**Kick-off: hand-pushed welding cart with a collaborative arm**

Our customer hires out welding equipment. They want a MIG/MAG cart with a six-axis collaborative arm that one person rolls to a job, guides along a seam and starts. They will take 300 a year. Carts go from hirer to hirer, get shoved and leaned on, travel in vans and come back dirty. A depot fitter must exchange a damaged arm section within two hours, using hand tools.

**Targets**
- Arm: 3 kg payload, 180°/s per axis, at least 550 mm from shoulder axis to last wrist axis, tool flange ISO 9409-1-50-4-M6.
- The arm must also come off and work on a steel workpiece beside the cart, without drilling it. One person lifts it, so 25 kg at most with torch and mounting.
- Supply: 400 V three-phase, 32 A plug, 14 kW.
- Pass a 900 mm doorway. Platform up to 1.8 m long, not counting the arm. Height up to 1.7 m, cylinder included. Mass up to 300 kg, ready to weld.
- Handling: 400 N push forwards at the frame's top, 250 N forwards or sideways at 1.1 m, and 150 N by hand on the torch.
- Indoor workshops to 40 °C, with spatter and dust; IP21. Welding current must stay out of the arm.
- One emergency stop, carried by the operator, ends motion, arc, wire and gas.

**It must carry**
- The customer's 350 A power source: 660 x 315 x 560 mm with handles, 45 kg, four M8 threads underneath at 420 x 260.
- Their wire feeder: 28 kg with spool, 560 mm long, four M6 feet at 331 x 170.
- A 40-litre gas cylinder: 219 mm across, 1,430 mm high with guard, 55 kg.

**Money and people**
Factory cost is to stay under $12,000 without the cylinder. We are a small builder of welding machines. Dedicated tooling is limited to $80,000 in all, and two fitters do the whole assembly.

## Design

## What a doorway and a van leave us

The cylinder is 1,430 mm tall under a 1,700 mm limit, so its floor must stay below 270 mm. The power source is 660 mm long and the feeder 560 mm. They decide the plan view.

| Layout | Size | Result |
|---|---|---|
| In line: cylinder, power source with feeder above, arm at the nose | 1,625 x 839 mm | chosen |
| Cylinder beside power source | 315 + 316 cylinder in its rack + 80 frame + 224 cabinet and key = 935 mm wide | 35 mm too wide, 55 kg off centre |
| Arm on top, feeder on the deck | 1,625 - 270 + 560 = 1,915 mm long | too long |

The deck is 8 mm plate, its top 163 mm above the floor on 125 mm braked castors. Two hoops of 40 x 40 x 2 tube pass under it and rise to 1,000 mm. They carry the feeder on top and the cabinet at the side. Box-tube stiffeners run fore and aft, the front pair ending under the arm.

**Push.** If one hoop takes all 400 N: 400 N x 0.85 m / 2 posts / 3,670 mm³ = 46 MPa.

**Tipping.** With the centre of mass estimated 0.173 m inside the castor line, 270 kg x 9.81 x 0.173 = 458 N·m resists 250 N x 1.1 m = 275 N·m. The loaded arm, stretched to that side, takes about 65 N·m of this and still leaves enough.

**Castors.** The rear pair carries 53 to 60%, depending on which way the wheels trail. That is 162 kg at most, or about 80 kg on each castor, rated 150 kg.

## Two joint sizes, not one

Buying a finished arm would be simplest, but it takes a large share of $12,000. We buy reducers, frameless motors, brakes and encoders, and build the joints. One joint size would be cheaper still. However, three large wrist joints add about 0.9 kg each: 0.9 x (0.52 + 0.52 + 0.62) m x 9.81 = 15 N·m more at the shoulder, or 78 N·m on a 64 N·m reducer. So J1 to J3 are 90 mm across and J4 to J6 are 80 mm.

The links are 280, 240 and 102 mm. The load is 3 kg at the torch clamp, 147 mm aside and 128 mm ahead of the flange. Link masses are estimates.

| Axis | Needed, N·m | Reducer rated / peak | Motor through gearing |
|---|---|---|---|
| J1 | acceleration only, on a level floor | 64 / 107 | 67 |
| J2 | 38 own weight + 3 kg x 9.81 x 0.86 m = 63 | 64 / 107 | 67 |
| J3 | 31 | 64 / 107 | 67 |
| J4 | 3 kg at 0.34 m + 1.85 kg at 0.10 m = 12 | 14 / 30 | 21 |
| J5 | 8 | 14 / 30 | 21 |
| J6 | 4 | 14 / 30 | 21 |

The large motor turns at 3,600 rpm through 120:1, which gives 180°/s. Crossed rollers inside each reducer take the tilting load. At a large coupling, 107 N·m / 0.041 m = 2.6 kN, or 330 N on each of eight M3 screws. Where the same moment bends a coupling, the worst screw takes about 650 N.

## Holding an arm that must also leave

A bolted pedestal would need holes in every workpiece. Three switchable magnets of 180 kg pull hold deck and workpiece alike. At J2's peak the far magnet sees 107 N·m / 0.18 m = 600 N, against 1,770 N rated. Paint and thin plate reduce that rating, and the 192 N·m that a hand on the torch asks of J2 would make it 1,070 N if that joint held. The magnets therefore don't hold alone.

On the deck, two M8 screws run through the rim of the base's pad into the plate. If the magnets gave nothing, one screw would carry 107 N·m / 0.11 m = 970 N. On a workpiece, two eye bolts take the screws' place in the pad, and 2 m of 6 mm steel chain, which spatter can't burn through, runs from one to the other round the workpiece and is drawn tight by a turnbuckle. Chain and eye bolts are to travel with the cart; the model has only their holes yet. The pull on thin, painted plate has to be tested.

A 6 mm phenolic disc, insulating bushes round the four foot bolts and two glass-epoxy dowels keep welding current out of the arm.

## Keeping hold of the cylinder

The rack is 250 x 322 mm and open to the rear, so the cylinder goes in over a 167 mm step, which takes two people. At two heights a wire rope with a wing nut draws it into a 100° V, which centres it without adjustment. For 250 N at the top, if two of the four posts take it all, 250 N x 0.97 m / 2 posts / 1,960 mm³ = 62 MPa.

## Pieces and processes at 300 carts

| Pieces | Material | Process and what it asks |
|---|---|---|
| Deck, shelf, rack plates and rails | S235 | laser; flat outlines, then weld and powder coat |
| Hoops, stiffeners, posts | S235 box tube | saw and weld; open ends plugged |
| Cabinet, door | DC01, 1.2 mm | laser and fold |
| Joint housings, 900 of each size | A356 | gravity die with sand core; stock on machined faces |
| Elbow, 300 | A356 | sand cast; sockets milled |
| Foot, link tubes, flanges, motor cases, bearing plates | 6061 | turn and drill; round forms |
| Motor shafts; cable tubes | C45; 304 | turn and grind |
| Torch mount | 6061 | turn or mill; dowelled faces |
| Magnet base | 5052 | laser, bend, weld; pad drilled after welding |
| Insulator, bushes | phenolic laminate | turn |
| Caps and rims, 900 of each size | ABS | injection mould; thin walls, draft |
| Bands, light ring; collar | silicone | cut from tube; moulded |

Pressure-die tools for two housings would take much of the $80,000. Gravity dies need more machining but far less money.

**Bought:** power source, feeder, torch, controller, switchgear, reducers, motors, bearings, brakes, encoders, magnets, chain and castors.

## One harness through six hollow joints

Each joint has a still-standing or slow-turning tube of 9 mm bore through its fast motor shaft. Two 2.5 mm² cores and a 3 mm control cable pass through J1 to J5, and the control cable alone through J6. A keyed plug in every branch lets a joint be wired and closed on the bench. The arm's lead keeps five turns on a hook, for work off the cart. The torch lead hangs outside the arm.

The pendant's stop works a safety relay. This opens both 48 V contactors, the brake and gate-driver supply, and the power source's contactor.

In the cabinet, 43 m³/h of air carries about 14 W/K and the walls about 4. At 200 W the inside stands 200 / 18 = 11 K above the shop.

## Building and mending

1. Weld and coat the chassis; fit castors, rack, feeder and power source.
2. Load the cabinet's backplate on the bench, then hang cabinet and door.
3. Build the magnet base with insulator and foot, and screw it to the deck. Build six joint modules in parallel, which suits two fitters.
4. Join the arm from the foot outward: mate the plug, close the coupling, tighten its radial screws, stretch the band over them.
5. Fit torch and cylinder; test earth, stop and gas; calibrate.

A repair reverses step 4 at the damaged section. The torch mount comes off the flange in one piece.

## Check against the brief

| Target | Verdict |
|---|---|
| 3 kg | to be tested: torch and mount take 0.7 + 0.7 = 1.4 kg of it, which leaves 1.6 kg for the torch lead's pull; J2 then needs 63 of its 64 N·m at full stretch, with estimated link masses, so links and lead must be weighed |
| 180°/s; 550 mm | met: 180°/s; 280 + 240 + 102 = 622 mm |
| Tool flange | met: four M6 on 50 mm, pilots of 31.5 and 63 mm, 6 mm pin |
| Arm off the cart, 25 kg | about 22 kg, and 2 m x 0.8 + 0.6 = 2.2 kg for chain and fittings, together 24 kg; to be weighed |
| Work beside the cart | to be tested where the chain goes round the workpiece; missed on a wide plate, which still needs another tie; the torch lead of about 2.2 m allows only work close by |
| 400 V, 32 A, 14 kW | open: 14,000 / (1.73 x 400) = 20 A at power factor 1, and up to 6.5 A more on the controller's phase; below a factor of about 0.8 that phase passes 32 A, so the customer must state the power source's |
| Doorway 900 mm | met: 464 + 375 = 839 mm over door key and turned-out castor pedal |
| Length, height | met: 1,625 and 1,597 mm |
| 300 kg | met: about 270 kg, added up from the parts |
| Given units | met: bolts at 420 x 260 mm, feet at 331 x 170 mm, 219 mm cylinder in its V; each has its own seat |
| 400 N and 250 N | frame and posts met: 46 and 62 MPa against S235's 235 MPa; the rack's 4 mm foot plate to be tested |
| 150 N on the torch | open: at full stretch 150 x 0.86 + 63 = 192 N·m against J2's 107 peak, and 150 x 0.34 + 12 = 63 N·m against J4's 30; J1, J3 and J5 fall short too, so the joints are to give way to the hand, above the load but below the reducer's peak; the brakes slip at 0.7 N·m x 120 = 84 and 0.2 N·m x 100 = 20 N·m, and the controller has to limit the drives to 95 and 25 N·m, for the model still allows 107 and 30; friction in the reducers adds to the brakes' figures: the motor's 67 of 0.74 x 120 = 89 N·m means 75% efficiency, and 84 / 0.75 = 112 N·m passes the peak, so brake and reducer have to be matched anew before release, and the slip has to be measured at the joint |
| 40 °C, IP21 | to be tested; 51 °C expected in the cabinet |
| Current kept out of the arm | to be tested |
| Emergency stop | circuit covers all four; stopping time to be tested, for at full stretch J2's brake has only 84 - 63 = 21 N·m left to stop an arm on its way down; with an estimated 4 kg·m² at 180°/s, or 3.14 rad/s, that takes 4 x 3.14 / 21 = 0.6 s and about 54°, so until it is measured nobody stands within the arm's reach while it moves at full speed; before release, either the speed beside people must come down or the motors must brake the arm before the relay cuts them off |
| Exchange in two hours | to be tested |
| 300 a year, two fitters | not shown: at about 1,700 h a year each, 2 x 1,700 / 300 = 11 h for a cart; assembly has to be timed |
| Travel in vans | not shown: the model has no lashing points yet, and the jolts on arm and cylinder have to be worked out |
| Guiding by hand | to be tested: two buttons at the tool end; hand and contact forces have to be measured |
| Cost | not costed; served by building the joints ourselves and by the laser-cut and tube frame; the parts list has to be priced before release |
| Tooling | not costed; served by gravity dies and turned parts; dies, moulds and the elbow's pattern need quotes |

Hoses and leads on the floor decide the wheels. With 80 kg on it, a 75 mm wheel would need a push of 730 N to climb a 10 mm lead from a standstill, and the hoops would clear the floor by only 60 mm. The 125 mm castors need 510 N and leave 115 mm. That is still more than 400 N, so a lead will stop a standing cart. It has to be crossed at a walk, one wheel after the other, and this has to be tested. From a standstill the cart needs a cable ramp, which the model lacks. Wheels of 200 mm would need 380 N, but raise the cylinder's step to about 250 mm. The front pair stands 210 mm off the middle, where it swings clear of the stiffeners.

## No tie yet for a wide plate

The chain can't go round a wide plate, and there the magnets would hold alone. What has to be worked out is where a tie can grip such a plate without drilling it, and how steeply it then pulls the base down. The model that follows doesn't have this tie. Until it is in, the arm isn't set on a workpiece that the chain can't go round.

design.py (build123d, millimetres) builds the pieces and their assembly, and ends with product, the parts list, where each made piece names the folder of its shop programs. Its other words: bodies: what moves as one, the first standing still; joins: how the copies of a body hold; joints: a tree, each at 0 in the pose drawn; couples: gears, screws, belts and cables; cables: drawn only; order: each copy with the way it comes from, and how far; show: about six seconds of the product at work; yearly: how many are made in a year; spec: the ratings, loads, sizes and flows of such a product; drives: what moves each axis; tools: tool points with their payload. Part 1 of 5:

FILE: design.py
"""Mobile cobot welding cart: a six-axis 3 kg arm on a magnetic base, with its MIG/MAG outfit on a castor deck."""

import math
from dataclasses import dataclass
from functools import cache

from build123d import *


# ---------------------------------------------------------------- screw threads: pitch and clearance hole
PITCH = {2.5: 0.45, 3: 0.5, 4: 0.7, 5: 0.8, 6: 1, 8: 1.25}
CLEAR = {2.5: 2.9, 3: 3.4, 4: 4.5, 5: 5.5, 6: 6.6, 8: 9}
SUNK = 2.24  # head of an ISO 10642 screw over its thread

# ---------------------------------------------------------------- arm: links and pose
SHOULDER_HEIGHT, UPPER_ARM, FOREARM, TOOL_REACH = 140, 280, 240, 100
POSE = (5, -2.5, -60, -29.5, -91.5, 0)  # J1 to J6, from the arm stretched upright
TRAVEL = (175, 175, 150, 175, 175, 175)  # to each side of that stretched pose
SPEED = 180

# ---------------------------------------------------------------- arm: what all joints share
FIT, LEAD = 0.04, 0.5  # play of a pilot, taken off the shaft; lead-in chamfer
CLOSE_FIT, FREE_FIT = 0.01, 0.2  # play of the pilots that centre the wave generator, and of rims that must not centre
PIN, PIN_L, PIN_PLAY, PIN_GRIP = 4, 12, 0.02, 0.02  # locating dowels, and by how much their holes are wider or tighter
WALL, SEAM = 4, 0.5  # housing wall; running gap between two links
SOCKET, BAND = 7.5, 1  # depth of a coupling socket; thickness of the band over its screws
BAND_GRIP, COLLAR_GRIP = 0.4, 0.9  # by which their free radius is less than their seat's
COUPLING_SCREW, COUPLING_WALL, COUPLING_AT = 3, 7, 4  # radial screws, the spigot wall that they go into, and their place behind the mouth
KEY_L, KEY_OUT, KEY_AT, KEY_SLOT = 8, 2.5, 3.5, 6  # the pin that clocks a coupling: length, what stands out of the spigot, place behind the mouth, depth of its slot
LEDGE, REAR_RING, REAR_RING_WIDTH = 8, 9, 10
RIM, RIM_WIDTH, RIM_SCREW, RIM_SCREWS, RIM_SCREW_INSET, RIM_THREAD = 3, 9, 2.5, 4, 4, 6
CAP_WALL, CAP_LIP, CAP_SHOULDER = 2, 1.4, 0.9  # the shoulder keeps the O-ring behind its lead-in
CAP_SEAL, CAP_SEAL_DEPTH, CAP_SQUEEZE = 1.5, 2.1, 0.8  # the O-ring round the cap's spigot: cord, width of its groove, and share of the cord that is left
CAP_LEAD, CAP_LEAD_ANGLE, CAP_LEAD_ROUND = 1.2, 20, 0.3  # its lead-ins on seat and spigot, ISO 3601-2: length, angle, and radius of the seat's edges
GEAR_SCREW, GEAR_FLANGE, DOWEL, RACE = 3, 6, 3, 9
FLANGE_NECK, FLANGE_PLATE, FLANGE_PILOT, PILOT_RECESS, TUBE_SEAT = 5.5, 5, 2.5, 3, 6  # the pilot stops short of the floor of the reducer's recess
SEAL, SEAL_STEP, SEAL_GRIP = 4, 1, 0.15  # lip seal of an axis: its square section, the shoulder that it stops on, and by how much its lips are tight
PLATE, PLATE_PILOT, PLATE_SPIGOT, PLATE_HUB = 4, 2.5, 2, 31  # bearing plate, its pilots in reducer and motor case, its hub's diameter
CASE_FLANGE, CASE_WALL, CASE_FLOOR = 4, 2.5, 7
SHAFT_SEAL = (20, 26, 3)  # lip seal on the wave generator's hub
CLIP, CLIP_GROOVE, BORE_CLIP, SHAFT_CLIP = 1, 1.1, (23.3, 26.8), (15.2, 19.6)  # snap ring SB 26 and circlip DIN 471 16: thickness, groove, inside and outside as fitted
BEARING_BORE, BEARING_D, BEARING_W, BEARING_LIP = 17, 26, 5, 2  # 6803
BEARING_LANDS, BALL = (19.2, 20.5), 1.6
JOURNAL, BEARING_SEAT = BEARING_BORE + 0.006, BEARING_D - 0.008  # k5 and K7
SHAFT_BORE, SHAFT_END, SHAFT_FLATS, ROTOR_SEAT, SHAFT_COLLAR, SHAFT_NOSE = 12.7, 16, 15, 20, 22, 1.2
FLOATING_SEAT, PRELOAD = BEARING_D + 0.01, (22, 25.7, 0.8)  # H6 for the rear bearing, and its wave washer as fitted: bore, outside, height
TUBE_BEARING, TUBE_BEARING_AT = (12, 18, 4), 9.7  # sealed 6701 in the motor encoder's hub, on the cable tube
STATOR_SHOULDER, END_WINDING, CAM = 10, 2.5, 8
TUBE_D, TUBE_BORE, TUBE_END = 12.006, 9, 11  # cable tube, ground to k5, and the seat of the output encoder's ring
GROMMET_BORE, GROMMET_L, GROMMET_HEAD = 6.6, 8, (14, 2)
GUIDE_BORE, GUIDE_NOSE, GUIDE_D, GUIDE_FLARE = 7, (8.5, 9), 15.4, 7.5  # harness guide: bore, its nose in the cable tube, body, radius of its mouth
BRAKE, BRAKE_FLANGE, DISC_HUB, SHAFT_TAIL = 11, 3.5, (2, 5), 9  # behind the motor case
TUBE_SHOULDER, ENCODER_FACE, TUBE_TAIL, TRUNK_AT = 14, 16, 18.6, 29.5  # behind the motor case
STANDOFF, STANDOFF_STUD, STANDOFF_R, STANDOFFS, BOARD_SCREW = 14, 8, 22, 4, 2.5
PCB, HEAD_BOSS, BOARD_D, BOARD_HOLE = 1.6, 5, 58, 14
NOTCHES = {0: (21, 25), 270: (21, 16)}  # cable notches of the drive board, angle: root and width
LEAD_R, LEAD_HOLE = 20.5, 5  # way of the motor leads
PLUG_R, CONTROL_SOCKET, PLUG_HEIGHT, TOOL_PLUG_R = 18, (16, -8.5), 1.5, 13  # mouths of the boards' small sockets
SUPPLY_SOCKET, SUPPLY_PITCH = (-13, 0), 5  # AMASS XT30PW-M on the drive board, 15 A: its mouth, and the pitch of its poles
MOTOR_SOCKET, MOTOR_SOCKET_ANGLE, MOTOR_PITCH = (3.5, 14.7), -40, 3.5  # AMASS MR30PW-FB, 15 A: its tip, the way it looks, and the pitch of its poles
POWER_HEIGHT, POWER_PLUG, POWER_CONTACT = 5.2, 6, 5  # height of both, how far their plugs stand out, and how far the plugs' contacts reach in
CONNECTOR, CONNECTOR_PLUG, CONNECTOR_NOSE, CONNECTOR_AT = (8, 14, 20), 8, 7, (3.6, 15)  # the harness's plug and socket in each branch, the plug's share and its nose; the socket's end, beyond the brake's rim and behind the motor case
EAR, EAR_INSET, EAR_THREAD = (9.5, 8, 1.5), 4.5, 5.5  # the socket's ear on the brake, its screw's place inside the rim, and its thread
CAP_FLARE = CAP_LEAD * math.tan(math.radians(CAP_LEAD_ANGLE))
CAP_SEAT = CAP_LEAD + CAP_SEAL_DEPTH
CAP_SPIGOT = CAP_SEAT + CAP_LEAD
HEAD_AT = BRAKE_FLANGE + STANDOFF
BOARD_AT = HEAD_AT + PCB + HEAD_BOSS
PLUG_AT = BOARD_AT + PCB + PLUG_HEIGHT
POWER_AT = BOARD_AT + PCB + POWER_HEIGHT / 2


@dataclass(frozen=True)
class Size:
    """A joint module. Z is its axis, toward the output; X is its branch; the origin is where the two cross."""

    name: str
    r: float  # outside radius
    front: float  # to the next link's face
    back: float  # to the cap's face
    branch: float  # to the branch's face
    screws: int  # in each ring
    ratio: int
    cup: float  # length of the flexspline
    gear_pitch: float
    output_circle: float
    output_screw: int
    pilot: float
    stator: float
    rotor: float
    rated: float
    peak: float

    bore = property(lambda s: 2 * (s.r - WALL))
    gear_circle = property(lambda s: s.bore - 8)
    seal_seat = property(lambda s: s.bore + 2 * SEAL_STEP)
    seal_land = property(lambda s: s.seal_seat - 2 * SEAL)
    output_thread = property(lambda s: s.output_screw + 3)
    cap_spigot = property(lambda s: s.rear_bore - 1)
    cap_groove = property(lambda s: s.cap_spigot + 2 * CAP_SQUEEZE * CAP_SEAL)
    ledge_bore = property(lambda s: s.stator + 2 * CASE_WALL + 1)
    rear_bore = property(lambda s: 2 * (s.r - REAR_RING_WIDTH))
    output = property(lambda s: s.front - FLANGE_NECK)
    cam = property(lambda s: s.output - RACE - s.cup)
    gear = property(lambda s: s.cam - PLATE_PILOT - 0.5)
    gear_pilot = property(lambda s: s.gear_pitch + 4)
    ledge = property(lambda s: s.gear - PLATE - CASE_FLANGE)
    rear = property(lambda s: 35 - s.back)
    tail = property(lambda s: RIM - s.back)
    shaft_seal = property(lambda s: s.gear + PLATE_PILOT - SHAFT_SEAL[2])
    front_bearing = property(lambda s: s.shaft_seal - 0.2 - CLIP - BEARING_W)
    rear_bearing = property(lambda s: s.rear + BEARING_LIP)
    stack = property(lambda s: (s.rear + STATOR_SHOULDER, s.ledge - 1))
    tube_length = property(lambda s: s.output - FLANGE_PILOT + TUBE_SEAT - s.rear + TUBE_TAIL)
    angles = property(lambda s: [(k + 0.5) * 360 / s.screws for k in range(s.screws)])


# Rated is the mean torque that the reducer bears; the motors give 67 and 21 N m through it
LARGE = Size("Large", 45, 60, 55, 54, 8, 120, 24, 51, 42, 5, 26, 60, 35, 64, 107)
SMALL = Size("Small", 40, 54, 50, 48, 6, 100, 20, 36, 34, 4, 22, 50, 29, 14, 30)
SIZES = [LARGE] * 3 + [SMALL] * 3
BLEND = [(0, 0.6, 3.6), (0.25, 0.55, 2.9), (0.5, 0.45, 2.4), (0.75, 0.3, 2.12), (1, 0.1, 2)]  # the branch: share of its length, inset, fullness

# ---------------------------------------------------------------- arm: foot, elbow, tubes, tool end
FOOT_D, FOOT_RIM, FOOT_CONE, FOOT_BORE = 128, 10, (61, 19, 69), 76  # the cone: radius, from, to
FOOT_CIRCLE, FOOT_HOLE, SCALLOP_R, SCALLOP_FLOOR = 110, 8.2, 8.5, 17
FOOT_DOWEL, FOOT_DOWEL_L, FOOT_DOWEL_IN, FOOT_DOWEL_ANGLES = 8, 20, 7, (45, 210)  # insulating dowels that fit one way only; what enters the foot
FOOT_HEIGHT = SHOULDER_HEIGHT - LARGE.front
ELBOW_END = 60  # from J3's axis to the forearm tube
ELBOW_BEND = [(0, 7.5, 97.5, 45), (14, 7.2, 99.6, 44.8), (29, 7, 103, 44.2), (45, 6.8, 102, 43), (61, 6.6, 94.6, 41.6), (76, 6.5, 88.4, 40.5), (90, 6.5, 86.5, 40)]  # angle, inner and outer distance from the crook, half width
ELBOW_WALL, ELBOW_THROAT = 5, 7
UPPER_TUBE = UPPER_ARM - 2 * LARGE.branch
FORE_TUBE = FOREARM - ELBOW_END - SMALL.branch
TUBE_WALL, TUBE_NECK = 4, 22
COLLAR, COLLAR_WALL = 26, 1.5
TOOL_SPIGOT, TOOL_SPIGOT_H, TOOL_BORE, TOOL_CIRCLE, TOOL_THREAD, TOOL_PIN = 63, 6, 31.5, 50, 12.5, 6  # ISO 9409-1-50-4-M6
TOOL_ROOM, TOOL_FLOOR = 64, -17
LIGHT_AT, LIGHT, LIGHT_DEPTH, LIGHT_HOLE, LIGHTS = -32, 3, 2, 2.5, 6
LIGHT_PIPE = 7  # from each LED to the ring
BUTTON_AT, BUTTON, BUTTON_BEZEL, BUTTON_ANGLES, TOOL_SOCKET_ANGLE = -22, 8, 13, (180, 270), 90
TOOL_PIN_ANGLE, TOOL_BOARD_D = 135, 60
SOCKET_NUT, SOCKET_THREAD = (11, 3), 7  # the tool socket's hexagon and its free M8 x 1 thread, IEC 61076-2-104

# ---------------------------------------------------------------- torch and its bracket, from the tool flange; the torch lies toward -X
ADAPTER, ADAPTER_PILOT, BRACKET_SCREWS = 8, 5.5, 9
BRACKET_W, BRACKET_LEG, BRACKET_TOE, BRACKET_H, BRACKET_ARM, BRACKET_L, BRACKET_ROUNDS = 35, 15, 35, 120, 22, 134, (22, 14)
TORCH_H, TORCH_GRIP, CLAMP_AT, CLAMP_L, CLAMP_W, CLAMP_CAP, CLAMP_SLIT = 147, 32, 112, 32, 54, 22, 1
CLAMP_SCREWS, SADDLE_SCREWS = (42, 16), (20, 120)  # pitch across and along; pitch across and place
BRACKET_BORE, SADDLE_BORE, CLAMP_BORE = (11, 6), (10, 5), (9.5, 6)  # counterbores
KEY_WAY, PIN_PITCH, SADDLE_PINS_AT, TORCH_PIN_AT, TORCH_PIN_IN = 14, 24, 129.5, 136, 4  # holes over two flange screws; dowels of bracket and saddle; the torch's pin
CLAMP_THREAD, SADDLE_THREAD, CLAMP_BEVEL = 11, 9.5, 4
TORCH_BODY = [(0, 88), (18, 88), (19, 106), (26, 106), (26, CLAMP_AT), (TORCH_GRIP / 2, CLAMP_AT), (TORCH_GRIP / 2, CLAMP_AT + CLAMP_L), (23, CLAMP_AT + CLAMP_L), (23, 166), (19, 174), (0, 174)]
NECK_D, NECK_CORNER, NECK_BEND, NECK_R, NECK_LEG = 17, 213, 46, 55, 78
NOZZLE_RING, NOZZLE, NOZZLE_D, STICK_OUT = 11, 80, 24, 12
NOZZLE_SEAMS, DIFFUSER_FLATS = (14, 34), 19  # the grooves at both ends of the nozzle's grip; spanner flats

# ---------------------------------------------------------------- magnetic base
ARM_X, BASE_TURN = 620, -72
MAGNET_FROM, MAGNET_TO, MAGNET_W, MAGNET_H, MAGNET_CAP, MAGNET_HANDLE = 92, 147, 58, 46, 11, 80
MAGNET_SPINDLE, MAGNET_ROTOR = 8, (36, 18)
MAGNET_SCREWS, MAGNET_SCREW_Z, MAGNET_GROOVE, MAGNET_CAP_SCREWS = (105, 135), 16, (12, 2), 42
SIDE_T, SIDE_R, SIDE_ROOT, SIDE_GAP, SIDE_H, SIDE_NOSE, SIDE_WINDOW = 4, 5, 80, 4, 54, (24, 14), (56, 24)
PAD_D, PAD_T, PAD_BORE, PAD_HOLE, PAD_HOLES, PAD_HOLE_CIRCLE, INSULATOR_D, INSULATOR_T = 180, 8, 40, 3, 24, 152, 134, 6
BASE_SCREW_R, BASE_SCREW_ANGLES, BASE_SCREW_BORE = 78, (60, 300), (17, 3.5)  # M8 screws through the pad's rim into the deck; off the cart, the chain's eye bolts take their place
BUSH_D, BUSH_FLOOR, BUSH_ROOM, BUSH_DIP, BUSH_CAP = 16, 2, (12.5, 10), 4, (1, 2)  # the cup round each foot bolt: outside, floor, room for washer and head, its shank's reach into the insulator; head and neck of its cap
FOOT_WASHER, BASE_PLUG = (6.4, 12, 1.6), 20  # ISO 7089 M6; thread of the bulkhead plug
PANEL_FLANGE, PANEL_NECK, PANEL_NOSE, ARM_PLUG = (28, 3), 14, (18, 12), (26, 55)  # panel sockets for the arm's lead and the network, and the lead's plug

# ---------------------------------------------------------------- deck, stand and rack
CASTOR_H, DECK_T, WHEEL_D, WHEEL_W, CASTOR_TRAIL, CASTOR_HOLES, CASTOR_PLATE = 155, 8, 125, 32, 40, (85, 58), (105, 78, 4)
AXLE_Z = WHEEL_D / 2
DECK_TOP = CASTOR_H + DECK_T
DECK_EDGE = [(-835, 262, 45), (-738, 272, 15), (-708, 315, 60), (-553, 315, 60), (-522, 268, 15), (-280, 195, 100), (325, 195, 20), (355, 253, 40), (495, 253, 150), (790, 115, 70)]  # x, half width, radius
CASTORS = [(418, -210, 0), (418, 210, 0), (-633, -260, -70), (-633, 260, 180)]  # x, y, heading
TUBE, TUBE_T, TUBE_R = 40, 2, 3
PLUG_HEAD, PLUG_L = 2, 12  # tube plugs
HOOPS_X, HOOP_W, HOOP_TOP = (-221, -1), 480, 1000
HOOP_BOTTOM = CASTOR_H - TUBE
TIE = HOOPS_X[1] - HOOPS_X[0] - TUBE
STAND_X = sum(HOOPS_X) / 2
STIFFENER_Y, REAR_STIFFENER, FRONT_STIFFENER = 70, 520, 640
BEARER_H, BEARER_Y, SHELF, SHELF_R, SHELF_X = 20, 60, (410, 260, 4), 8, -102
RAIL_T, RAIL_BOLTS, RAILS_PITCH, RAIL_HOLE, PENDANT_Z = 8, 120, 300, 10, 855  # cabinet rails, and where the pendant hangs
SKID, SKID_H, SKID_X, SKID_Y, SKID_BOLTS = 520, 60, 25, 130, 420
HOOK_ROD, HOOK_OUT, HOOK_UP, HOOK_BEND, HOOK_Z = 10, 70, 45, 15, 615  # for the coil of the arm's lead, on the far front post
BOLT_WAY = 16  # through the deck and the rail's floor, for a bolt's head and its key
RACK_X, RACK_L, RACK_W, RACK_H, RACK_POST = -623, 250, 322, 994, 30
RACK_T, RACK_RAIL_T, RACK_RAIL, RACK_LEVELS, RACK_RAIL_HOLES = 4, 5, 42, (525, 994), 230
RACK_PLATE, RACK_BOLTS = (-157, 133, 176), [(-29, 138), (63, 108)]  # from, to, half width; bolts
EYE, EYE_HOLE, EYES_Z, HOOK_TILT, HOOK, HOOK_WIRE, HOOK_GATE = (20, 22), 12, (415, 872), 50, (70, 22), 5, 16
CYLINDER_X, CYLINDER_D, CYLINDER_WALL, CYLINDER_BARREL, CYLINDER_NECK, GUARD_AT, GUARD_H = -700, 219, 6, 1190, 1287, 1322, 91
GUARD_RIBS = (252, 270, 288)
ROPE, SADDLE_V, SADDLE_THROAT, SADDLE_ROOT = 3, 100, 230, 30  # the V that the ropes draw the cylinder into: its angle, the width between its arms, and its root radius
LUG_T, LUG_HOLE, LUG_DROP, LUG_TURN, TERMINAL = 6, 6.6, 12, 20, (36, 50, 35)  # far end of a rope: its lug's thickness and hole, fall from its hook, angle; its stud's sleeve, thread, and thread left to draw

# ---------------------------------------------------------------- cabinet, from the middle of its back
CABINET_X, CABINET_Z, CABINET_W, CABINET_H, CABINET_D = -115, 819, 500, 400, 200
SHEET, SHEET_R, DOOR_D, DOOR_GAP, LIP = 1.2, 1.2, 18, 1, 15
BODY_D = CABINET_D - DOOR_D - DOOR_GAP
GUTTER, GUTTER_INSET, GUTTER_R, GASKET = (2, 14), 13, 6, (12, 6)  # the bar round the opening and the door's foam, which it squeezes by a third
CAM_REACH, CAM_W, CAM_RAMP = 51, 20, (20, 4)  # the latch's cam; length and rise of its ramp
SWITCH_AT, SWITCH, SWITCH_NECK = (-100, -70), 50, 8  # main switch in the left wall
NETWORK_AT = (-135, -12)  # network socket in the left wall
FAN_AT, OUTLET_AT = (150, -97), (-88, 95)  # filter fan in the floor, under the controller; outlet filter in the left wall
VENT, VENT_R, VENT_SCREWS, VENT_FLANGE, VENT_LOUVRE, FAN_DEPTH, OUTLET_DEPTH = 124, 8, 136, (148, 4), 9, 58, 16  # their cut-out, screws, flange and depths
GLAND_X, GLANDS = -215, [(-70, 25, 14), (-25, 25, 14), (20, 16, 8), (55, 16, 6), (90, 16, 6)]  # height, thread, cable
EARTH_AT, LOCK_WASHER, GLAND_PLAY, LATCH_PLAY = (-215, -130), 0.7, 0.4, 0.3
BACKPLATE, BACKPLATE_R, BACKPLATE_X, BACKPLATE_PITCH = (410, 330, 2), 5, 25, (380, 300)
HANGER, HANGER_NUT, HANGER_WASHER = 20, (13, 6.8), (8.4, 16, 1.6)  # M8 weld studs that carry cabinet and backplate
CONTROLLER, CONTROLLER_AT, CONTROLLER_HOLES = (180, 245, 44.5), (140, 0), (150, 262)
DIN_RAIL, DIN_RAIL_X, DIN_RAILS_Z, DIN_SCREWS = 220, -66, (55, -65), 200  # EN 60715, 35 x 7.5
HINGES_Z, HINGE_L, HINGE_AXIS, HINGE_SCREWS, HINGE_REACH = (-130, 130), 50, 5, (34, 14), 9.5
CLINCH_HOLE, STUD, STUD_FLANGE = 5.4, 12, 0.8  # for M4 clinch nuts; the door's earth stud
LATCH_X, LATCH_Z, LATCH_PLATE, LATCH_HOLE, LATCH_UP = 193, -6, (36, 98), 22, 26
LATCH_FLATS = 20  # lock, main switch and panel sockets share the usual double-D cut-out, 22 x 20
DOOR_SWING = 185

# ---------------------------------------------------------------- power source, from the centre line of its underside
WELDER_Z, WELDER_W, WELDER_H, WELDER_REAR, WELDER_SEAM, WELDER_ROUND, SKIN = DECK_TOP + SKID_H, 310, 497, -235, 462, 25, 1.5
WELDER_FRONT = [(378, 0), (378, 312), (358, 412), (312, WELDER_H)]
BEZEL = [(400, 0), (402, 312), (404, 335), (366, 484), (348, 503), (300, 503), (300, WELDER_H)]
LOUVRES, LOUVRE_L, LOUVRE_R, LOUVRE_PITCH, LOUVRES_AT = 16, 72, 8, 20.6, [(207, 187), (293, 187)]
WELDER_SCREWS = [(326, 423), (352, 239), (352, 55), (49, 14), (-211, 55), (-211, 239), (-211, 423)]
PANEL_AT, PANEL_LEAN, PANEL = (385, 410), 14.3, (220, 130)
SOCKETS_Y, SOCKETS_Z, WELDER_SOCKET, WELDER_PLUG = (-90, 0, 90), 30, 14, 46
DUST_CAP, DUST_CAP_AT = (46, 10), (427, 35)  # it hangs beside the middle plug
REAR_PLUGS, HEAT_SINK_AT = [(40, 22), (65, 110), (40, 68)], (-115, 57)  # plugs for current, return and control

# ---------------------------------------------------------------- wire feeder, from its underside
FEET_X, FEET_Y, FEEDER_FOOT, TRAY_NOTCH = (-276, 55), 85, 26, (18, 54)
FOOT_THREAD = 15
FEEDER_Z = HOOP_TOP + BEARER_H + SHELF[2] + FEEDER_FOOT
FEEDER_W, FEEDER_TRAY, FEEDER_WALL, FEEDER_FACE = 210, (-333, 100, 16), (-107, -78, 296), 124
GUARD_PATH, GUARD_D = [(100, 10), (136, 10), (136, 238), (-122, 331)], 20
FEEDER_SIDE = [(-78, 16, 0), (95, 16, 0), (98, 21, 0), (126, 21, 24), (126, 230, 26), (-78, 303, 0)]
FEEDER_SCREWS = [(-56, 278), (88, 213), (112, 97), (-59, 43)]
BRACKET_BOLT, LEADS_SCREW, CLIP_SCREW, FRONT_SCREW, FRONT_HOLE = (-286, 244), (-283, 127), (-322, 28), (-4, 89), (6, 116)
LEAD_WRAP, LEAD_TIE, SPOOL_HOLES = (-315, -251), -179, (117, (52.5, 67.5))
SPOOL_AT, SPOOL_D, SPOOL_W, SPOOL_BORE, SPOOL_RIBS, BRACKET_Y = (-277, 223), 270, 100, 52, 24, -75
WIRE_Y, WIRE_Z, WIRE, ROLL_X, ROLL_D = 45, 95, 1.2, 20, 30
FITTINGS = [(-55, 147), (-20, 147), (-55, 57)]  # water out, water back, control
TORCH_PLUG, TORCH_CABLE = 216, 32

# ---------------------------------------------------------------- ways of the cables, on the cart unless a link is named
BEND, BUNDLE = 3.2, 30  # bend radius in diameters; the sleeved bundle
CORE, CONTROL, STUB, SIGNAL, STUB_SIDE, PLUG_SIDE = 2.7, 3, 2, 1.2, 4, 4.5  # wires in the arm
CORE_LANE, CONTROL_LANE = (0.9, 1.4), (-1.55, 0)  # where the two 48 V cores and the control cable lie in the harness
FLANGE_LOOP = {  # spare lead in a branch that a flange shuts, from the plug round the flange's pocket to its grommet: depth behind the mouth, across, toward the cap
    "Large": [(14, -18.5, 15.5), (10.5, -25.5, 5), (7, -27, -7), (4, -22, -18.5), (3, -11.5, -26), (3.5, 1, -28.5), (4.5, 13.5, -25.5), (6.5, 23.5, -18), (9.5, 28.5, -7), (14, 23.5, 3.5), (15.5, 11.5, 6), (7.5, 1.5, 1.5)],
    "Small": [(14, -18.5, 12), (9, -25.5, 4), (5, -24.5, -7), (3, -18, -16.5), (3, -8, -23), (3, 4, -24), (3, 14.5, -19), (3, 22, -10.5), (6, 26, 3), (13, 20, 10), (15, 8.5, 8), (8.5, 1.5, 2.5)]}
TUBE_LOOP = [(11.5, -20, 11.5), (3, -23.5, 0), (-6, -20, -13), (-14, -8, -22), (-22, 8, -22), (-30, 20, -12), (-38, 22, 3), (-47, 14, 13), (-59, 3, 8), (-74, 0, 0)]  # the same in a branch that a tube shuts
FOOT_LOOP = [(0, 4, 14), (-7, 18, 19), (-21, 17, 22), (-27, 0, 26), (-21, -18, 30), (-5, -26, 34), (13, -23, 38), (24, -10, 42), (23, 6, 46), (12, 11, 52), (2, 3, 62)]  # in the foot
BASE_LOOP = [(-7, 31), (-20, 32), (-28, 20), (-31, 8), (-41, 0.5)]  # from the bulkhead plug to the panel socket
TOOL_LOOP = [(0, -2, -41), (0, -8, -37.3), (-5.5, -19.5, -37.5), (-15, -21.5, -39), (-23, -13.5, -39), (-21.5, -3.5, -38.5), (-12, 1, -37), (-1, 1, -36)]  # in the tool end
TOOL_CORES, TOOL_CORE_PITCH = 8, 2  # 0.34 mm2 each, from the tool socket to the board
ARM_COIL, ARM_TURNS, ARM_CABLE = 140, 5, 8  # the arm's lead on its hook: radius, turns, diameter
PENDANT_COIL, PENDANT_TURNS = (-110, 20, 85), 7  # x, y, radius, on the power source
PHASE, PHASE_PITCH, THIN = 1.8, 2, 0.9  # motor leads, AWG 18 FEP, their pitch side by side, and the leads of brakes and buttons
PHASE_LEVEL, PHASE_CORNER, PHASE_RISE = 15.3, 21.5, (26, 9)  # the motor leads between brake and read head, their corner round the standoff, and where they rise through the board's notch
TORCH_LEAD = [(435, 48, 1121), (470, 75, 1035), (464, 120, 915), (419, 180, 725), (372, 215, 575), (330, 232, 395), (338, 222, 245), (420, 212, 180), (546, 232, 217), (652, 250, 335), ("upper arm", 720, 250, 498),
              ("forearm", 796, 240, 671), ("forearm", 847, 205, 812), ("wrist 2", 893, 170, 900), ("tool", 965, 142, 950)]
TRIGGER_LEAD = [(203, 40, 1210), (238, 18, 1185), (258, -12, 1153), (260, -42, 1119)]
SENSE_LEAD = [(196, 35, 1208), (224, 10, 1177), (228, -18, 1143), (205, -32, 1117)]
NEAR_COIL, FAR_COIL, RETURN_Y = (-384, -90, 98), (-375, 135, 70), 166  # x, y, radius
SLEEVE, SLEEVE_HEADING = (-390, 36, 223), (-1, -0.2, -0.3)  # where the bundle's leads enter its sleeve
BUNDLE_RISE = [(-290, -130, 345), (-305, -30, 425), (-350, 0, 535), (-390, -30, 735), (-402, -90, 935), (-402, -99, 1020)]
BUNDLE_LEADS = [(9, "#d8392c plastic", 2, 12), (9, "#1f55c4 plastic", -8, 6), (16, "black rubber", 7, -1)]  # diameter, finish, place in the clamp
CONTROL_LEAD = [(-380, -96, 16), (-322, -89, 45), (-265, -96, 59), (-179, -97, 69), (-107, -88, 64)]  # on the feeder, through the lower clip
LOOSE_ENDS = [  # unused ends that lie in the coil
    (13, "#8a2c38 plastic", [(-462, -170, 345), (-449, -197, 303)]), (6, "copper", [(-382, -206, 281), (-339, -200, 259), (-290, -168, 235)]), (5, "#b9b52c plastic", [(-402, -204, 295), (-358, -204, 281), (-300, -176, 251)])]
MAINS_PLUG_L = 160
MAINS_LEAD = [(-334, -150, 723), (-345, -95, 595), (-385, -62, 495), (-440, -60, 477), (-492, -60, 443), (-510, -75, 385), (-490, -120, 355)]
WELDER_LEAD = [(-324, -130, 763), (-325, -50, 615), (-375, -22, 470), (-440, -20, 450), (-490, -22, 413), (-503, -45, 360), (-470, -105, 337)]
ARM_LEAD = [(-334, -130, 831), (-330, 20, 767), (-300, 190, 685), (-230, 252, 647), (-120, 248, 629)], [(150, 280, 355), (185, 236, 235), (235, 198, 177), (290, 186, 168.5), (350, 184, 168), (450, 184, 168), (520, 186, 174), (562, 168, 190)]  # to its coil, and from it
GAS_HOSE = [(-787, 134, 225), (-750, 215, 169), (-480, 225, 169), (-265, 222, 200), (-265, 36, 200)]
EARTH_WIRE = 4.2  # 4 mm2, as the cores of the mains lead
DOOR_STRAP = [(-208, -45, -152), (-170, -70, -182), (-120, -95, -186), (-85, -125, -162), (-100, -145, -127), (-150, -138, -120), (-196, -132, -127)]  # the door's earth wire is 400 long; the open door takes 250
CABINET_WIRES = [  # diameter, finish, corners from the middle of the cabinet's back
    (14, "black rubber", [(-215, -8, -70), (-215, -75, -70)]),  # mains to the main switch
    (8, "black rubber", [(-195, -100, -70), (-160, -100, -70), (-160, -58.8, -70)]),  # on to the terminals
    (8, "black rubber", [(-147, -30, -40), (-147, -30, 14)]),  # terminals to the welder's breaker
    (8, "black rubber", [(-160, -40, 96), (-160, -40, 125), (-100, -40, 125), (-100, -40, 94)]),  # on to its contactor
    (14, "black rubber", [(-215, -8, -25), (-215, -54, -25), (-97, -54, -31), (-97, -54, 16)]),  # on to the power source
    (4, "#1f55c4 plastic", [(-118, -20, -40), (-118, -20, -12), (-62, -20, -12), (-62, -20, 14)]),  # terminals to the control breaker
    (5, "black rubber", [(-55, -40, 96), (-55, -40, 145), (90, -40, 145), (90, -40, 122.5)]),  # on to the controller
    (EARTH_WIRE, "#b9b52c plastic", [(-165, -30, -90), (-165, -30, -130), (-215, -30, -130), (-215, -16, -130)]),  # earth to its stud
    (6, "#d8392c plastic", [(75, -40, -122.5), (75, -40, -150), (33, -40, -150), (33, -40, -106)]),  # 48 V to the arm's breaker
    (6, "black rubber", [(58, -30, -122.5), (58, -30, -172), (-100, -30, -172), (-100, -30, -90)]),  # its 0 V, from the arm's terminals back to the controller
    (6, "#d8392c plastic", [(33, -30, -24), (33, -30, -3), (-10, -30, -3), (-10, -30, -26)]),  # on to one contactor
    (6, "#d8392c plastic", [(5, -30, -104), (5, -30, -126), (-36, -30, -126), (-36, -30, -104)]),  # on to the other
    (6, "#d8392c plastic", [(-58, -30, -26), (-58, -30, -4), (-98, -30, -4), (-98, -30, -40)]),  # on to the arm's terminals
    (5, "#d8392c plastic", [(26, -40, 10), (26, -40, -14), (-78, -40, -14), (-78, -40, -40)]),  # brake chopper, across those terminals
    (3, "#d8392c plastic", [(70, -25, 122.5), (70, -25, 135), (-2, -25, 135), (-2, -25, 96)]),  # 48 V to the logic's breaker
    (3, "#d8392c plastic", [(-2, -20, 14), (-2, -20, -19), (-88, -20, -19), (-88, -20, -40)]),  # on to the arm's terminals
    (3, "#5d686e plastic", [(110, -22, -122.5), (110, -22, -160), (-80, -22, -160), (-80, -22, -90)]),  # bus from the controller to those terminals
    (3, "#d8392c plastic", [(-2, -48, 14), (-2, -48, -12), (-24, -76, -12), (-24, -76, 5.5)]),  # feed of the safe line, from the logic's breaker to the safety relay
    (3, "orange plastic", [(-24, -66, 5.5), (-24, -66, -15), (-74, -52, -15), (-74, -52, -52.5)]),  # the safe line, from the safety relay to those terminals
    (8, "black rubber", [(-215, -8, 20), (-215, -90, 20), (-90, -90, -70), (-90, -58.8, -70)]),  # the arm's lead
    (3, "#5d686e plastic", [(-30, -55, 5.5), (-30, -55, -26)]),  # safety relay to coil and mirror contact of one contactor
    (3, "#5d686e plastic", [(-18, -55, 5.5), (-18, -55, -26)]),  # of the other
    (3, "#5d686e plastic", [(-30, -55, 104.5), (-30, -55, 116), (-85, -55, 116), (-85, -55, 94)]),  # and of the welder's
    (3, "#5d686e plastic", [(-18, -55, 104.5), (-18, -55, 155), (110, -45, 155), (110, -45, 122.5)]),  # safety relay and controller
    (6, "#5d686e plastic", [(-215, -8, 55), (-215, -40, 55), (-185, -40, 100), (-185, -40, 168), (130, -40, 168), (130, -40, 122.5)]),  # controller to the power source
    (6, "black rubber", [(-215, -8, 90), (-215, -68, 90), (-215, -68, 135), (-24, -68, 135), (-24, -68, 104.5)]),  # pendant to the safety relay
    (2, "#d8392c plastic", [(137, -20, -122.5), (137, -20, -175), (137, -35.3, -175)]),  # 24 V from the controller to the fan
    (2, "black rubber", [(143, -20, -122.5), (143, -20, -175), (143, -35.3, -175)]),  # its 0 V
    (5, "#1f55c4 plastic", [(-236, -135, -12), (-205, -135, -12), (-205, -135, 180), (160, -135, 180), (160, -40, 180), (160, -40, 122.5)]),  # network socket to the controller
]

TOP = (Align.CENTER, Align.CENTER, Align.MAX)
BOTTOM = (Align.CENTER, Align.CENTER, Align.MIN)


# ================================================================ helpers
def outline(points, plane=Plane.XY):
    """A sketch through corners (u, v) or (u, v, radius)."""
    with BuildSketch(plane) as sketch:
        Polygon(*[p[:2] for p in points], align=None)
        for u, v, radius in (p for p in points if len(p) > 2 and p[2]):
            fillet(sketch.vertices().sort_by_distance((u, v, 0))[0], radius)
    return sketch.sketch


def half(points):
    """The half section (r, z) of a round piece."""
    return outline(points, Plane.XZ)


def ring(inner, outer, z0, z1):
    return half([(inner / 2, z0), (outer / 2, z0), (outer / 2, z1), (inner / 2, z1)])


def strip(points, thickness, radius, plane):
    """The edge of a bent sheet: points run along its outside and turn to the left."""
    with BuildSketch(plane) as sketch:
        with BuildLine():
            FilletPolyline(*points, radius=radius + thickness)
            offset(amount=thickness, side=Side.LEFT)
        make_face()
    return sketch.sketch


def block(xs, ys, zs, mode=Mode.ADD):
    with Locations((min(xs), min(ys), min(zs))):
        Box(*(abs(b - a) for a, b in (xs, ys, zs)), align=Align.MIN, mode=mode)


def drilled(d, depth):
    Cylinder(d / 2, depth, align=TOP, mode=Mode.SUBTRACT)


def tapped(d, depth):
    """A blind thread, drilled three pitches deeper."""
    drilled(d, depth)
    drilled(d - PITCH[d], depth + 3 * PITCH[d])


def countersunk(d, head, depth):
    drilled(d, depth)
    Cone(d / 2, head / 2, (head - d) / 2, align=TOP, mode=Mode.SUBTRACT)


def polar(r, angle):
    return r * math.cos(math.radians(angle)), r * math.sin(math.radians(angle))


def around(r, angles, z=0, flip=False):
    """Places on a circle, their Z up or down."""
    return [Pos(*polar(r, a), z) * Rot(180 * flip, 0, 0) for a in angles]


def radial(r, angles, z):
    """Places on a cylinder, their Z outward."""
    return [Rot(0, 0, a) * Pos(r, 0, z) * Rot(0, 90, 0) for a in angles]


def spread(count, first=0):
    return [first + k * 360 / count for k in range(count)]


def corners(dx, dy, x=0, y=0):
    return [(x + i * dx / 2, y + j * dy / 2) for i in (-1, 1) for j in (-1, 1)]


def facing(origin, way, x_dir=None):
    return Location(Plane(origin, z_dir=way, x_dir=x_dir))


def side_view(y):
    """The plane at y on which a sketch reads (x, z); it faces -Y."""
    return Plane.XZ.offset(-y)


def double_d(play=0):
    """A neck with two flats, or with play its cut-out."""
    with BuildSketch(mode=Mode.PRIVATE) as sketch:
        Circle((LATCH_HOLE + play) / 2)
        Rectangle(LATCH_FLATS + play, 2 * LATCH_HOLE, mode=Mode.INTERSECT)
    return sketch.sketch


def cut_out(shape, frame, depth):
    """Cuts a sketch in from a face."""
    extrude(frame * shape, depth, dir=-Plane(frame).z_dir, mode=Mode.SUBTRACT)


STANDOFF_ANGLES = spread(STANDOFFS, 45)
RIM_ANGLES = spread(RIM_SCREWS, 45)
TOOL_ANGLES = spread(4)
FOOT_ANGLES = spread(4)
MAGNET_ANGLES = spread(3)


# ================================================================ standard parts
def key_socket(flats, top, depth):
    with BuildSketch(Plane.XY.offset(top)) as sketch:
        RegularPolygon(flats / 2, 6, major_radius=False)
    extrude(sketch.sketch, -depth, mode=Mode.SUBTRACT)


@cache
def make_cap_screw(d, length):
    """ISO 4762."""
    head, key = {2.5: (4.5, 2), 3: (5.5, 2.5), 4: (7, 3), 5: (8.5, 4), 6: (10, 5), 8: (13, 6)}[d]
    with BuildPart() as screw:
        revolve(half([(0, -length), (d / 2, -length), (d / 2, 0), (head / 2, 0), (head / 2, 0.9 * d), (head / 2 - 0.1 * d, d), (0, d)]))
        key_socket(key, d, 0.55 * d)
    return screw.part


@cache
def make_sunk_screw(d, length):
    """ISO 10642."""
    with BuildPart() as screw:
        revolve(half([(0, -length), (d / 2, -length), (d / 2, (1 - SUNK) * d / 2), (SUNK * d / 2, 0), (0, 0)]))
        key_socket({2.5: 1.5, 3: 2, 6: 4}[d], 0, 0.44 * d)
    return screw.part


@cache
def make_button_screw(d, length):
    """ISO 7380."""
    head, key, high = {4: 7.6, 5: 9.5, 6: 10.5, 8: 14}[d], {4: 2.5, 5: 3, 6: 4, 8: 5}[d], 0.55 * d
    with BuildPart() as screw:
        revolve(half([(0, -length), (d / 2, -length), (d / 2, 0), (head / 2, 0), (head / 2, 0.15 * high), (0.42 * head, 0.55 * high), (0.65 * key, high), (0, high)]))
        key_socket(key, high, 0.6 * high)
    return screw.part


@cache
def make_pan_screw(d, length, head, high):
    """Pan head with a cross recess."""
    with BuildPart() as screw:
        revolve(half([(0, -length), (d / 2, -length), (d / 2, 0), (head / 2, 0), (head / 2, high / 2), (0.3 * head, high), (0, high)]))
        with Locations(Pos(0, 0, high), Pos(0, 0, high) * Rot(0, 0, 90)):
            Box(head / 2, 1, high / 2, align=TOP, mode=Mode.SUBTRACT)
    return screw.part


@cache
def make_nut(d, flats, high):
    with BuildPart() as nut:
        with BuildSketch():
            RegularPolygon(flats / 2, 6, major_radius=False)
            Circle(d / 2, mode=Mode.SUBTRACT)
        extrude(amount=high)
    return nut.part


@cache
def make_sleeve(bore, d, length):
    """Spacers, bearing rings and other plain rings."""
    with BuildPart() as sleeve:
        revolve(ring(bore, d, 0, length))
    return sleeve.part


@cache
def make_dowel(d, length):
    """ISO 2338."""
    with BuildPart() as pin:
        Cylinder(d / 2, length, align=BOTTOM)
        chamfer(pin.edges().filter_by(GeomType.CIRCLE), d / 10)
    return pin.part


@cache
def make_o_ring(bore, cord):
    with BuildPart() as seal:
        Torus((bore + cord) / 2, cord / 2)
    return seal.part


def make_clinch_nut():
    """M4; its shank points down into the sheet."""
    with BuildPart() as nut:
        revolve(half([(2, -0.9), (CLINCH_HOLE / 2, -0.9), (CLINCH_HOLE / 2, 0), (3.95, 0), (3.95, 2), (2, 2)]))
    return nut.part


def make_weld_stud(d, length):
    """ISO 13918 PT."""
    with BuildPart() as stud:
        revolve(half([(0, 0), (d / 2 + 0.75, 0), (d / 2 + 0.75, STUD_FLANGE), (d / 2, STUD_FLANGE), (d / 2, length), (0, length)]))
    return stud.part


def make_wing_nut():
    """DIN 315, M6."""
    with BuildPart() as nut:
        revolve(half([(0, 0), (6, 0), (4.8, 7.8), (0, 7.8)]))
        for side in (-1, 1):
            extrude(outline([(side * 4, 2.7), (side * 5.5, 2.7), (side * 15, 9.6), (side * 15, 13.8), (side * 10.2, 15.6), (side * 4, 7.8)], Plane.XZ), 1.2, both=True)
        Cylinder(3, 16, align=BOTTOM, mode=Mode.SUBTRACT)
    return nut.part


def make_standoff():
    """Male and female M2.5; it stands on z = 0."""
    with BuildPart() as standoff:
        with BuildSketch():
            RegularPolygon(2.25, 6, major_radius=False)
        extrude(amount=STANDOFF)
        Cylinder(BOARD_SCREW / 2, STANDOFF_STUD, align=TOP)
        with Locations((0, 0, STANDOFF)):
            drilled(BOARD_SCREW, STANDOFF / 2)
    return standoff.part


# ================================================================ arm: couplings
def coupling_screws(s):
    """The radial screws of a socket whose mouth is z = 0 and looks up."""
    return radial(s.r - BAND, s.angles, -COUPLING_AT)


@cache
def socket_cut(s):
    """What is machined away for a socket: its bore, the band's rebate, the slot for the spigot's pin and the screw holes."""
    with BuildPart() as cut:
        revolve(half([(0, -SOCKET), (s.bore / 2, -SOCKET), (s.bore / 2, -LEAD), (s.bore / 2 + LEAD, 0), (0, 0)]))
        revolve(ring(2 * (s.r - BAND), 2 * s.r + 2, -SOCKET, 0))
        block((s.bore / 2 - 1, s.r - BAND / 2), (-(PIN + PIN_PLAY) / 2, (PIN + PIN_PLAY) / 2), (-KEY_SLOT, 0))
        head, hole = SUNK * COUPLING_SCREW, CLEAR[COUPLING_SCREW]
        with Locations(*coupling_screws(s)):
            Cylinder(hole / 2, WALL, align=TOP)
            with Locations((0, 0, BAND + LEAD)):
                Cone(hole / 2, head / 2 + BAND + LEAD, (head - hole) / 2 + BAND + LEAD, align=TOP)
    return cut.part


def spigot_places(s, shoulder, way):
    """The threads and the pin's hole of a spigot that points that way from its shoulder."""
    return radial(s.bore / 2, s.angles, shoulder + way * COUPLING_AT), radial(s.bore / 2, [0], shoulder + way * KEY_AT)


def spigot_holes(s, shoulder, way):
    for places, d in zip(spigot_places(s, shoulder, way), (COUPLING_SCREW, PIN - PIN_GRIP)):
        with Locations(*places):
            drilled(d, COUPLING_WALL + 3)


def make_band(s):
    """Silicone band over a socket's screws."""
    with BuildPart() as band:
        revolve(ring(2 * (s.r - BAND - BAND_GRIP), 2 * s.r, -SOCKET, 0))
    return band.part


def collar_profile():
    r, lip, bore = LARGE.r, LARGE.r - BAND - COLLAR_GRIP, LARGE.r - COLLAR_GRIP
    return [(lip, -SOCKET), (r + COLLAR_WALL / 3, -SOCKET), (r + COLLAR_WALL, -SOCKET + 1), (r + COLLAR_WALL, COLLAR - SOCKET - 1), (r + COLLAR_WALL / 3, COLLAR - SOCKET), (bore, COLLAR - SOCKET), (bore, 0), (lip, 0)]


def make_collar():
    """The band at the top of the upper arm, which runs on over the tube as a bumper."""
    with BuildPart() as collar:
        revolve(half(collar_profile()))
    return collar.part

# ================================================================ arm: housings, foot, elbow, tubes
def branch_section(x, wide, high, fullness):
    turns = [math.radians(a) for a in spread(24)]
    swell = lambda v: math.copysign(abs(v) ** (2 / fullness), v)
    return Face(Wire(Edge.make_spline([Vector(x, wide * swell(math.sin(t)), -high * swell(math.cos(t))) for t in turns], periodic=True, parameters=list(range(25)))))


@cache
def housing_skin(s, stock=0):
    """The barrel, and the branch that flares into it. Stock lies on the three faces and round the branch's end."""
    neck = s.branch - SOCKET
    with BuildPart() as skin:
        revolve(half([(0, s.tail - stock), (s.r, s.tail - stock), (s.r, s.front - SEAM + stock), (0, s.front - SEAM + stock)]))
        loft([branch_section(share * neck, s.r - inset, s.r - inset, fullness) for share, inset, fullness in BLEND])
        with Locations(facing((neck, 0, 0), (1, 0, 0))):
            Cylinder(s.r - BAND / 2 + stock / 4, SOCKET + stock, align=BOTTOM)
    return skin.part


@cache
def housing_room(s, stock=0, reach=0):
    """The hollow of the casting. Stock lies in the bores, and reach carries the hollow out past the three faces."""
    wall, front, rear = s.bore / 2, s.front + reach, s.tail - reach
    neck, lip = s.rear_bore / 2 - stock, s.ledge_bore / 2 - stock
    with BuildPart() as room:
        with Locations(facing((0, 0, 0), (1, 0, 0))):
            Cylinder(wall - 3, s.branch + reach, align=BOTTOM)
        revolve(ring(0, 2 * s.r - 1, s.ledge - LEDGE, s.front), mode=Mode.SUBTRACT)
        revolve(half([(0, rear), (neck, rear), (neck, s.tail + REAR_RING - stock), (wall, s.tail + REAR_RING + REAR_RING_WIDTH - WALL), (wall, s.ledge - LEDGE - 2), (wall - 2, s.ledge - LEDGE), (lip, s.ledge - LEDGE),
                      (lip, s.ledge + stock), (wall - stock, s.ledge + stock, 1.4 * stock), (wall - stock, front), (0, front)]))
    return room.part


def branch_mouth(s):
    return facing((s.branch, 0, 0), (1, 0, 0), (0, 0, -1))


def cap_seat_profile(s):
    """What is machined away for the cap's O-ring: a lead-in with rounded edges, and the seat behind it."""
    seat = s.cap_groove / 2
    return [(0, s.tail - 1), (seat + 1, s.tail - 1), (seat + 1, s.tail), (seat + CAP_FLARE, s.tail, CAP_LEAD_ROUND), (seat, s.tail + CAP_LEAD, CAP_LEAD_ROUND), (seat, s.tail + CAP_SEAT), (0, s.tail + CAP_SEAT)]


def make_housing(s):
    with BuildPart() as housing:
        add(housing_skin(s))
        add(housing_room(s, 0, 1), mode=Mode.SUBTRACT)
        add(branch_mouth(s) * socket_cut(s), mode=Mode.SUBTRACT)
        with Locations((0, 0, s.front - SEAM)):  # seat of the lip seal, and its lead-in
            drilled(s.seal_seat, SEAL)
            Cone(s.seal_seat / 2, s.seal_seat / 2 + LEAD, LEAD, align=TOP, mode=Mode.SUBTRACT)
        with Locations(*around(s.gear_circle / 2, s.angles, s.ledge)):
            drilled(GEAR_SCREW, LEDGE + 2)
        with Locations((-s.gear_circle / 2, 0, s.ledge)):
            drilled(DOWEL, LEDGE + 2)
        revolve(half(cap_seat_profile(s)), mode=Mode.SUBTRACT)
        with Locations(*around(s.r - RIM_SCREW_INSET, RIM_ANGLES, s.tail, True)):
            tapped(RIM_SCREW, RIM_THREAD)
    return housing.part


def cap_profile(s):
    lip, crown, spigot = s.r - RIM_WIDTH + 2, s.r - RIM_WIDTH - 0.15, s.cap_spigot / 2
    rib, shoulder = spigot - 0.6 * CAP_WALL, spigot + CAP_SHOULDER
    return [(0, RIM - CAP_WALL), (rib, RIM - CAP_WALL, 0.6), (rib + 0.1, -CAP_SPIGOT), (spigot - CAP_FLARE, -CAP_SPIGOT), (spigot, -CAP_SEAT), (spigot, -CAP_LEAD, 0.4), (shoulder, -CAP_LEAD), (shoulder, 0, 0.4),
            (lip, 0), (lip, CAP_LIP, 0.4), (crown, CAP_LIP, 0.4), (crown - 0.1, RIM), (0, RIM)]


def make_cap(s):
    """Z points out of the housing's rear face."""
    with BuildPart() as cap:
        revolve(half(cap_profile(s)))
    return cap.part


def rim_profile(s):
    inner = s.r - RIM_WIDTH
    return [(inner + 2.2, 0), (s.r, 0), (s.r, RIM - 1), (s.r - 1, RIM), (inner + 0.1, RIM), (inner, CAP_LIP, 0.4), (inner + 2.1, CAP_LIP, 0.4)]


def make_rim(s):
    """The ring that clamps the cap onto its seal."""
    with BuildPart() as rim:
        revolve(half(rim_profile(s)))
        with Locations(*around(s.r - RIM_SCREW_INSET, RIM_ANGLES, RIM)):
            countersunk(CLEAR[RIM_SCREW], SUNK * RIM_SCREW, RIM)
    return rim.part


FOOT_OUTSIDE = [(FOOT_D / 2 - LEAD, 0), (FOOT_D / 2, LEAD), (FOOT_D / 2, FOOT_RIM), (FOOT_CONE[0], FOOT_CONE[1]), (LARGE.r, FOOT_CONE[2]), (LARGE.r, FOOT_HEIGHT - SOCKET), (LARGE.r - BAND, FOOT_HEIGHT - SOCKET), (LARGE.r - BAND, FOOT_HEIGHT)]
SCALLOP_ROOT = FOOT_CIRCLE / 2 - SCALLOP_R * math.sqrt(2)


def make_foot():
    with BuildPart() as foot:
        revolve(half([(FOOT_BORE / 2, 0), *FOOT_OUTSIDE, (FOOT_BORE / 2, FOOT_HEIGHT)]))
        add(Pos(0, 0, FOOT_HEIGHT) * socket_cut(LARGE), mode=Mode.SUBTRACT)
        scallop = outline([(SCALLOP_ROOT, 0, SCALLOP_R), (SCALLOP_ROOT + 30, -30), (SCALLOP_ROOT + 30, 30)], Plane.XY.offset(SCALLOP_FLOOR))
        for angle in FOOT_ANGLES:
            extrude(scallop.rotate(Axis.Z, angle), FOOT_HEIGHT, mode=Mode.SUBTRACT)
        with Locations(*around(FOOT_CIRCLE / 2, FOOT_ANGLES, SCALLOP_FLOOR)):
            drilled(FOOT_HOLE, SCALLOP_FLOOR)
        with Locations(*around(FOOT_CIRCLE / 2, FOOT_DOWEL_ANGLES, 0, True)):
            drilled(FOOT_DOWEL + PIN_PLAY, FOOT_DOWEL_IN + 1)
    return foot.part


ELBOW_MOUTHS = {LARGE: facing((0, 0, -LARGE.branch), (0, 0, -1), (1, 0, 0)), SMALL: facing((ELBOW_END, 0, 0), (1, 0, 0), (0, 0, 1))}


@cache
def elbow_body(wall=0, stock=0):
    """The bend from J3 (below) to the forearm (+X), or with a wall its hollow. Stock lengthens both ends."""
    crook = Vector(ELBOW_END - SOCKET, 0, SOCKET - LARGE.branch)
    sections = []
    for angle, inner, outer, wide in ELBOW_BEND:
        thick = wall and wall + (ELBOW_THROAT - ELBOW_WALL) * (angle in (0, 90))
        c, s = polar(1, angle)
        way = Vector(-c, 0, s)
        sections.append(Plane(crook + way * (inner + outer) / 2, x_dir=-way, z_dir=(s, 0, c)) * Face(Wire.make_ellipse((outer - inner) / 2 - thick, wide - thick)))
    with BuildPart() as body:
        loft(sections)
        for s, mouth in ELBOW_MOUTHS.items():
            with Locations(mouth * Pos(0, 0, -SOCKET)):
                Cylinder(s.r - ELBOW_THROAT - 0.5 if wall else s.r - BAND / 2 + stock / 2, SOCKET + stock, align=BOTTOM)
    return body.part


def make_elbow():
    with BuildPart() as elbow:
        add(elbow_body())
        add(elbow_body(ELBOW_WALL), mode=Mode.SUBTRACT)
        for s, mouth in ELBOW_MOUTHS.items():
            add(mouth * socket_cut(s), mode=Mode.SUBTRACT)
    return elbow.part


def link_end(s):
    """One end of a link tube, from its shoulder at z = 0: the outside and the inside, each from the tip inward."""
    spigot, neck, tip = (s.bore - FIT) / 2, s.r - 10, SOCKET - 0.2
    return [(spigot - LEAD, tip), (spigot, tip - LEAD), (spigot, 0), (s.r, 0)], [(neck, tip), (neck, tip - TUBE_NECK), (s.r - TUBE_WALL, tip - TUBE_NECK)]


def make_link_tube(s, length):
    """Its shoulders are at z = 0 and z = length."""
    outside, inside = link_end(s)
    end = inside[::-1] + outside
    with BuildPart() as tube:
        revolve(half([(r, -z) for r, z in end] + [(r, length + z) for r, z in end[::-1]]))
        spigot_holes(s, 0, -1)
        spigot_holes(s, length, 1)
    return tube.part


# ================================================================ arm: inside a joint
def flange_profile(s):
    """Outside and inside of the output flange, each from the reducer outward."""
    spigot, land, pilot, tip, seat = (s.bore - FIT) / 2, s.seal_land / 2, (s.pilot - FIT) / 2, s.front + SOCKET, s.output - FLANGE_PILOT
    floor, pocket, grip = s.output + FLANGE_PLATE, s.bore / 2 - COUPLING_WALL, (TUBE_D - 0.026) / 2
    outside = [(pilot - LEAD, seat), (pilot, seat + LEAD), (pilot, s.output), (land - 0.4, s.output), (land, s.output + 1), (land, s.front), (spigot, s.front), (spigot, tip - LEAD), (spigot - LEAD, tip)]
    inside = [(grip + 0.3, seat), (grip, seat + 0.3), (grip, seat + TUBE_SEAT), (TUBE_BORE / 2, seat + TUBE_SEAT), (TUBE_BORE / 2, floor - LEAD), (TUBE_BORE / 2 + LEAD, floor), (pocket, floor), (pocket, tip)]
    return outside, inside


def make_output_seal(s):
    """It stands still in the housing. One light lip keeps the grease in, the other wipes dust off the flange."""
    rim, lip = s.seal_seat / 2 + 0.05, s.seal_land / 2 - SEAL_GRIP
    with BuildPart() as seal:
        revolve(half([(rim - 0.4, 0), (rim, 0.6), (rim, SEAL), (lip + 0.4, SEAL), (lip, SEAL - 0.2), (lip + 0.9, SEAL - 1.2), (lip, 1.2), (lip + 0.5, 0.7), (lip + 1.7, SEAL - 1.2), (rim - 1.2, SEAL - 1.2), (rim - 1.2, 0)]))
    return seal.part


def output_screws(s):
    return around(s.output_circle / 2, s.angles, s.output + FLANGE_PLATE)


def make_output_flange(s):
    """Hard anodised, for the seal's lips run on its neck."""
    outside, inside = flange_profile(s)
    with BuildPart() as flange:
        revolve(half(outside + inside[::-1]))
        with Locations(*output_screws(s)):
            drilled(CLEAR[s.output_screw], FLANGE_PLATE)
        with Locations((s.output_circle / 2, 0, s.output + FLANGE_PLATE)):
            drilled(DOWEL + 0.03, FLANGE_PLATE)
        spigot_holes(s, s.front, 1)
    return flange.part


def stack_holes(s, top, depth):
    """The screws and the dowel that run through reducer, bearing plate and motor case."""
    with Locations(*around(s.gear_circle / 2, s.angles, top)):
        drilled(CLEAR[GEAR_SCREW], depth)
    with Locations((-s.gear_circle / 2, 0, top)):
        drilled(DOWEL + 0.1, depth)


def plate_profile(s):
    """The reducer's side from the pilot to the rim, the motor's side from the hub to the rim, and the bore."""
    rim, pilot, spigot = (s.bore - FREE_FIT) / 2, (s.gear_pilot - CLOSE_FIT) / 2, (s.stator - FIT) / 2
    top, back, hub = s.gear + PLATE_PILOT, s.gear - PLATE, s.ledge
    front = [(pilot - LEAD, top), (pilot, top - LEAD), (pilot, s.gear), (rim, s.gear)]
    rear = [(PLATE_HUB / 2, hub), (PLATE_HUB / 2, back - PLATE_SPIGOT), (spigot - 0.3, back - PLATE_SPIGOT), (spigot, back - PLATE_SPIGOT + 0.3), (spigot, back), (rim - LEAD, back), (rim, back + LEAD)]
    inside = [(BEARING_D / 2 + LEAD, top), (BEARING_SEAT / 2, top - LEAD), (BEARING_SEAT / 2, s.front_bearing), (BEARING_D / 2 - 1, s.front_bearing), (BEARING_D / 2 - 1, hub)]
    return front, rear, inside


def clip_groove(z):
    return z, z + CLIP_GROOVE


def make_bearing_plate(s):
    """It holds the fixed bearing between a lip and a snap ring, and the seal in front of them."""
    front, rear, inside = plate_profile(s)
    with BuildPart() as plate:
        revolve(half(front + rear[::-1] + inside[::-1]))
        revolve(ring(0, BORE_CLIP[1], *clip_groove(s.front_bearing + BEARING_W)), mode=Mode.SUBTRACT)
        stack_holes(s, s.gear, PLATE)
    return plate.part
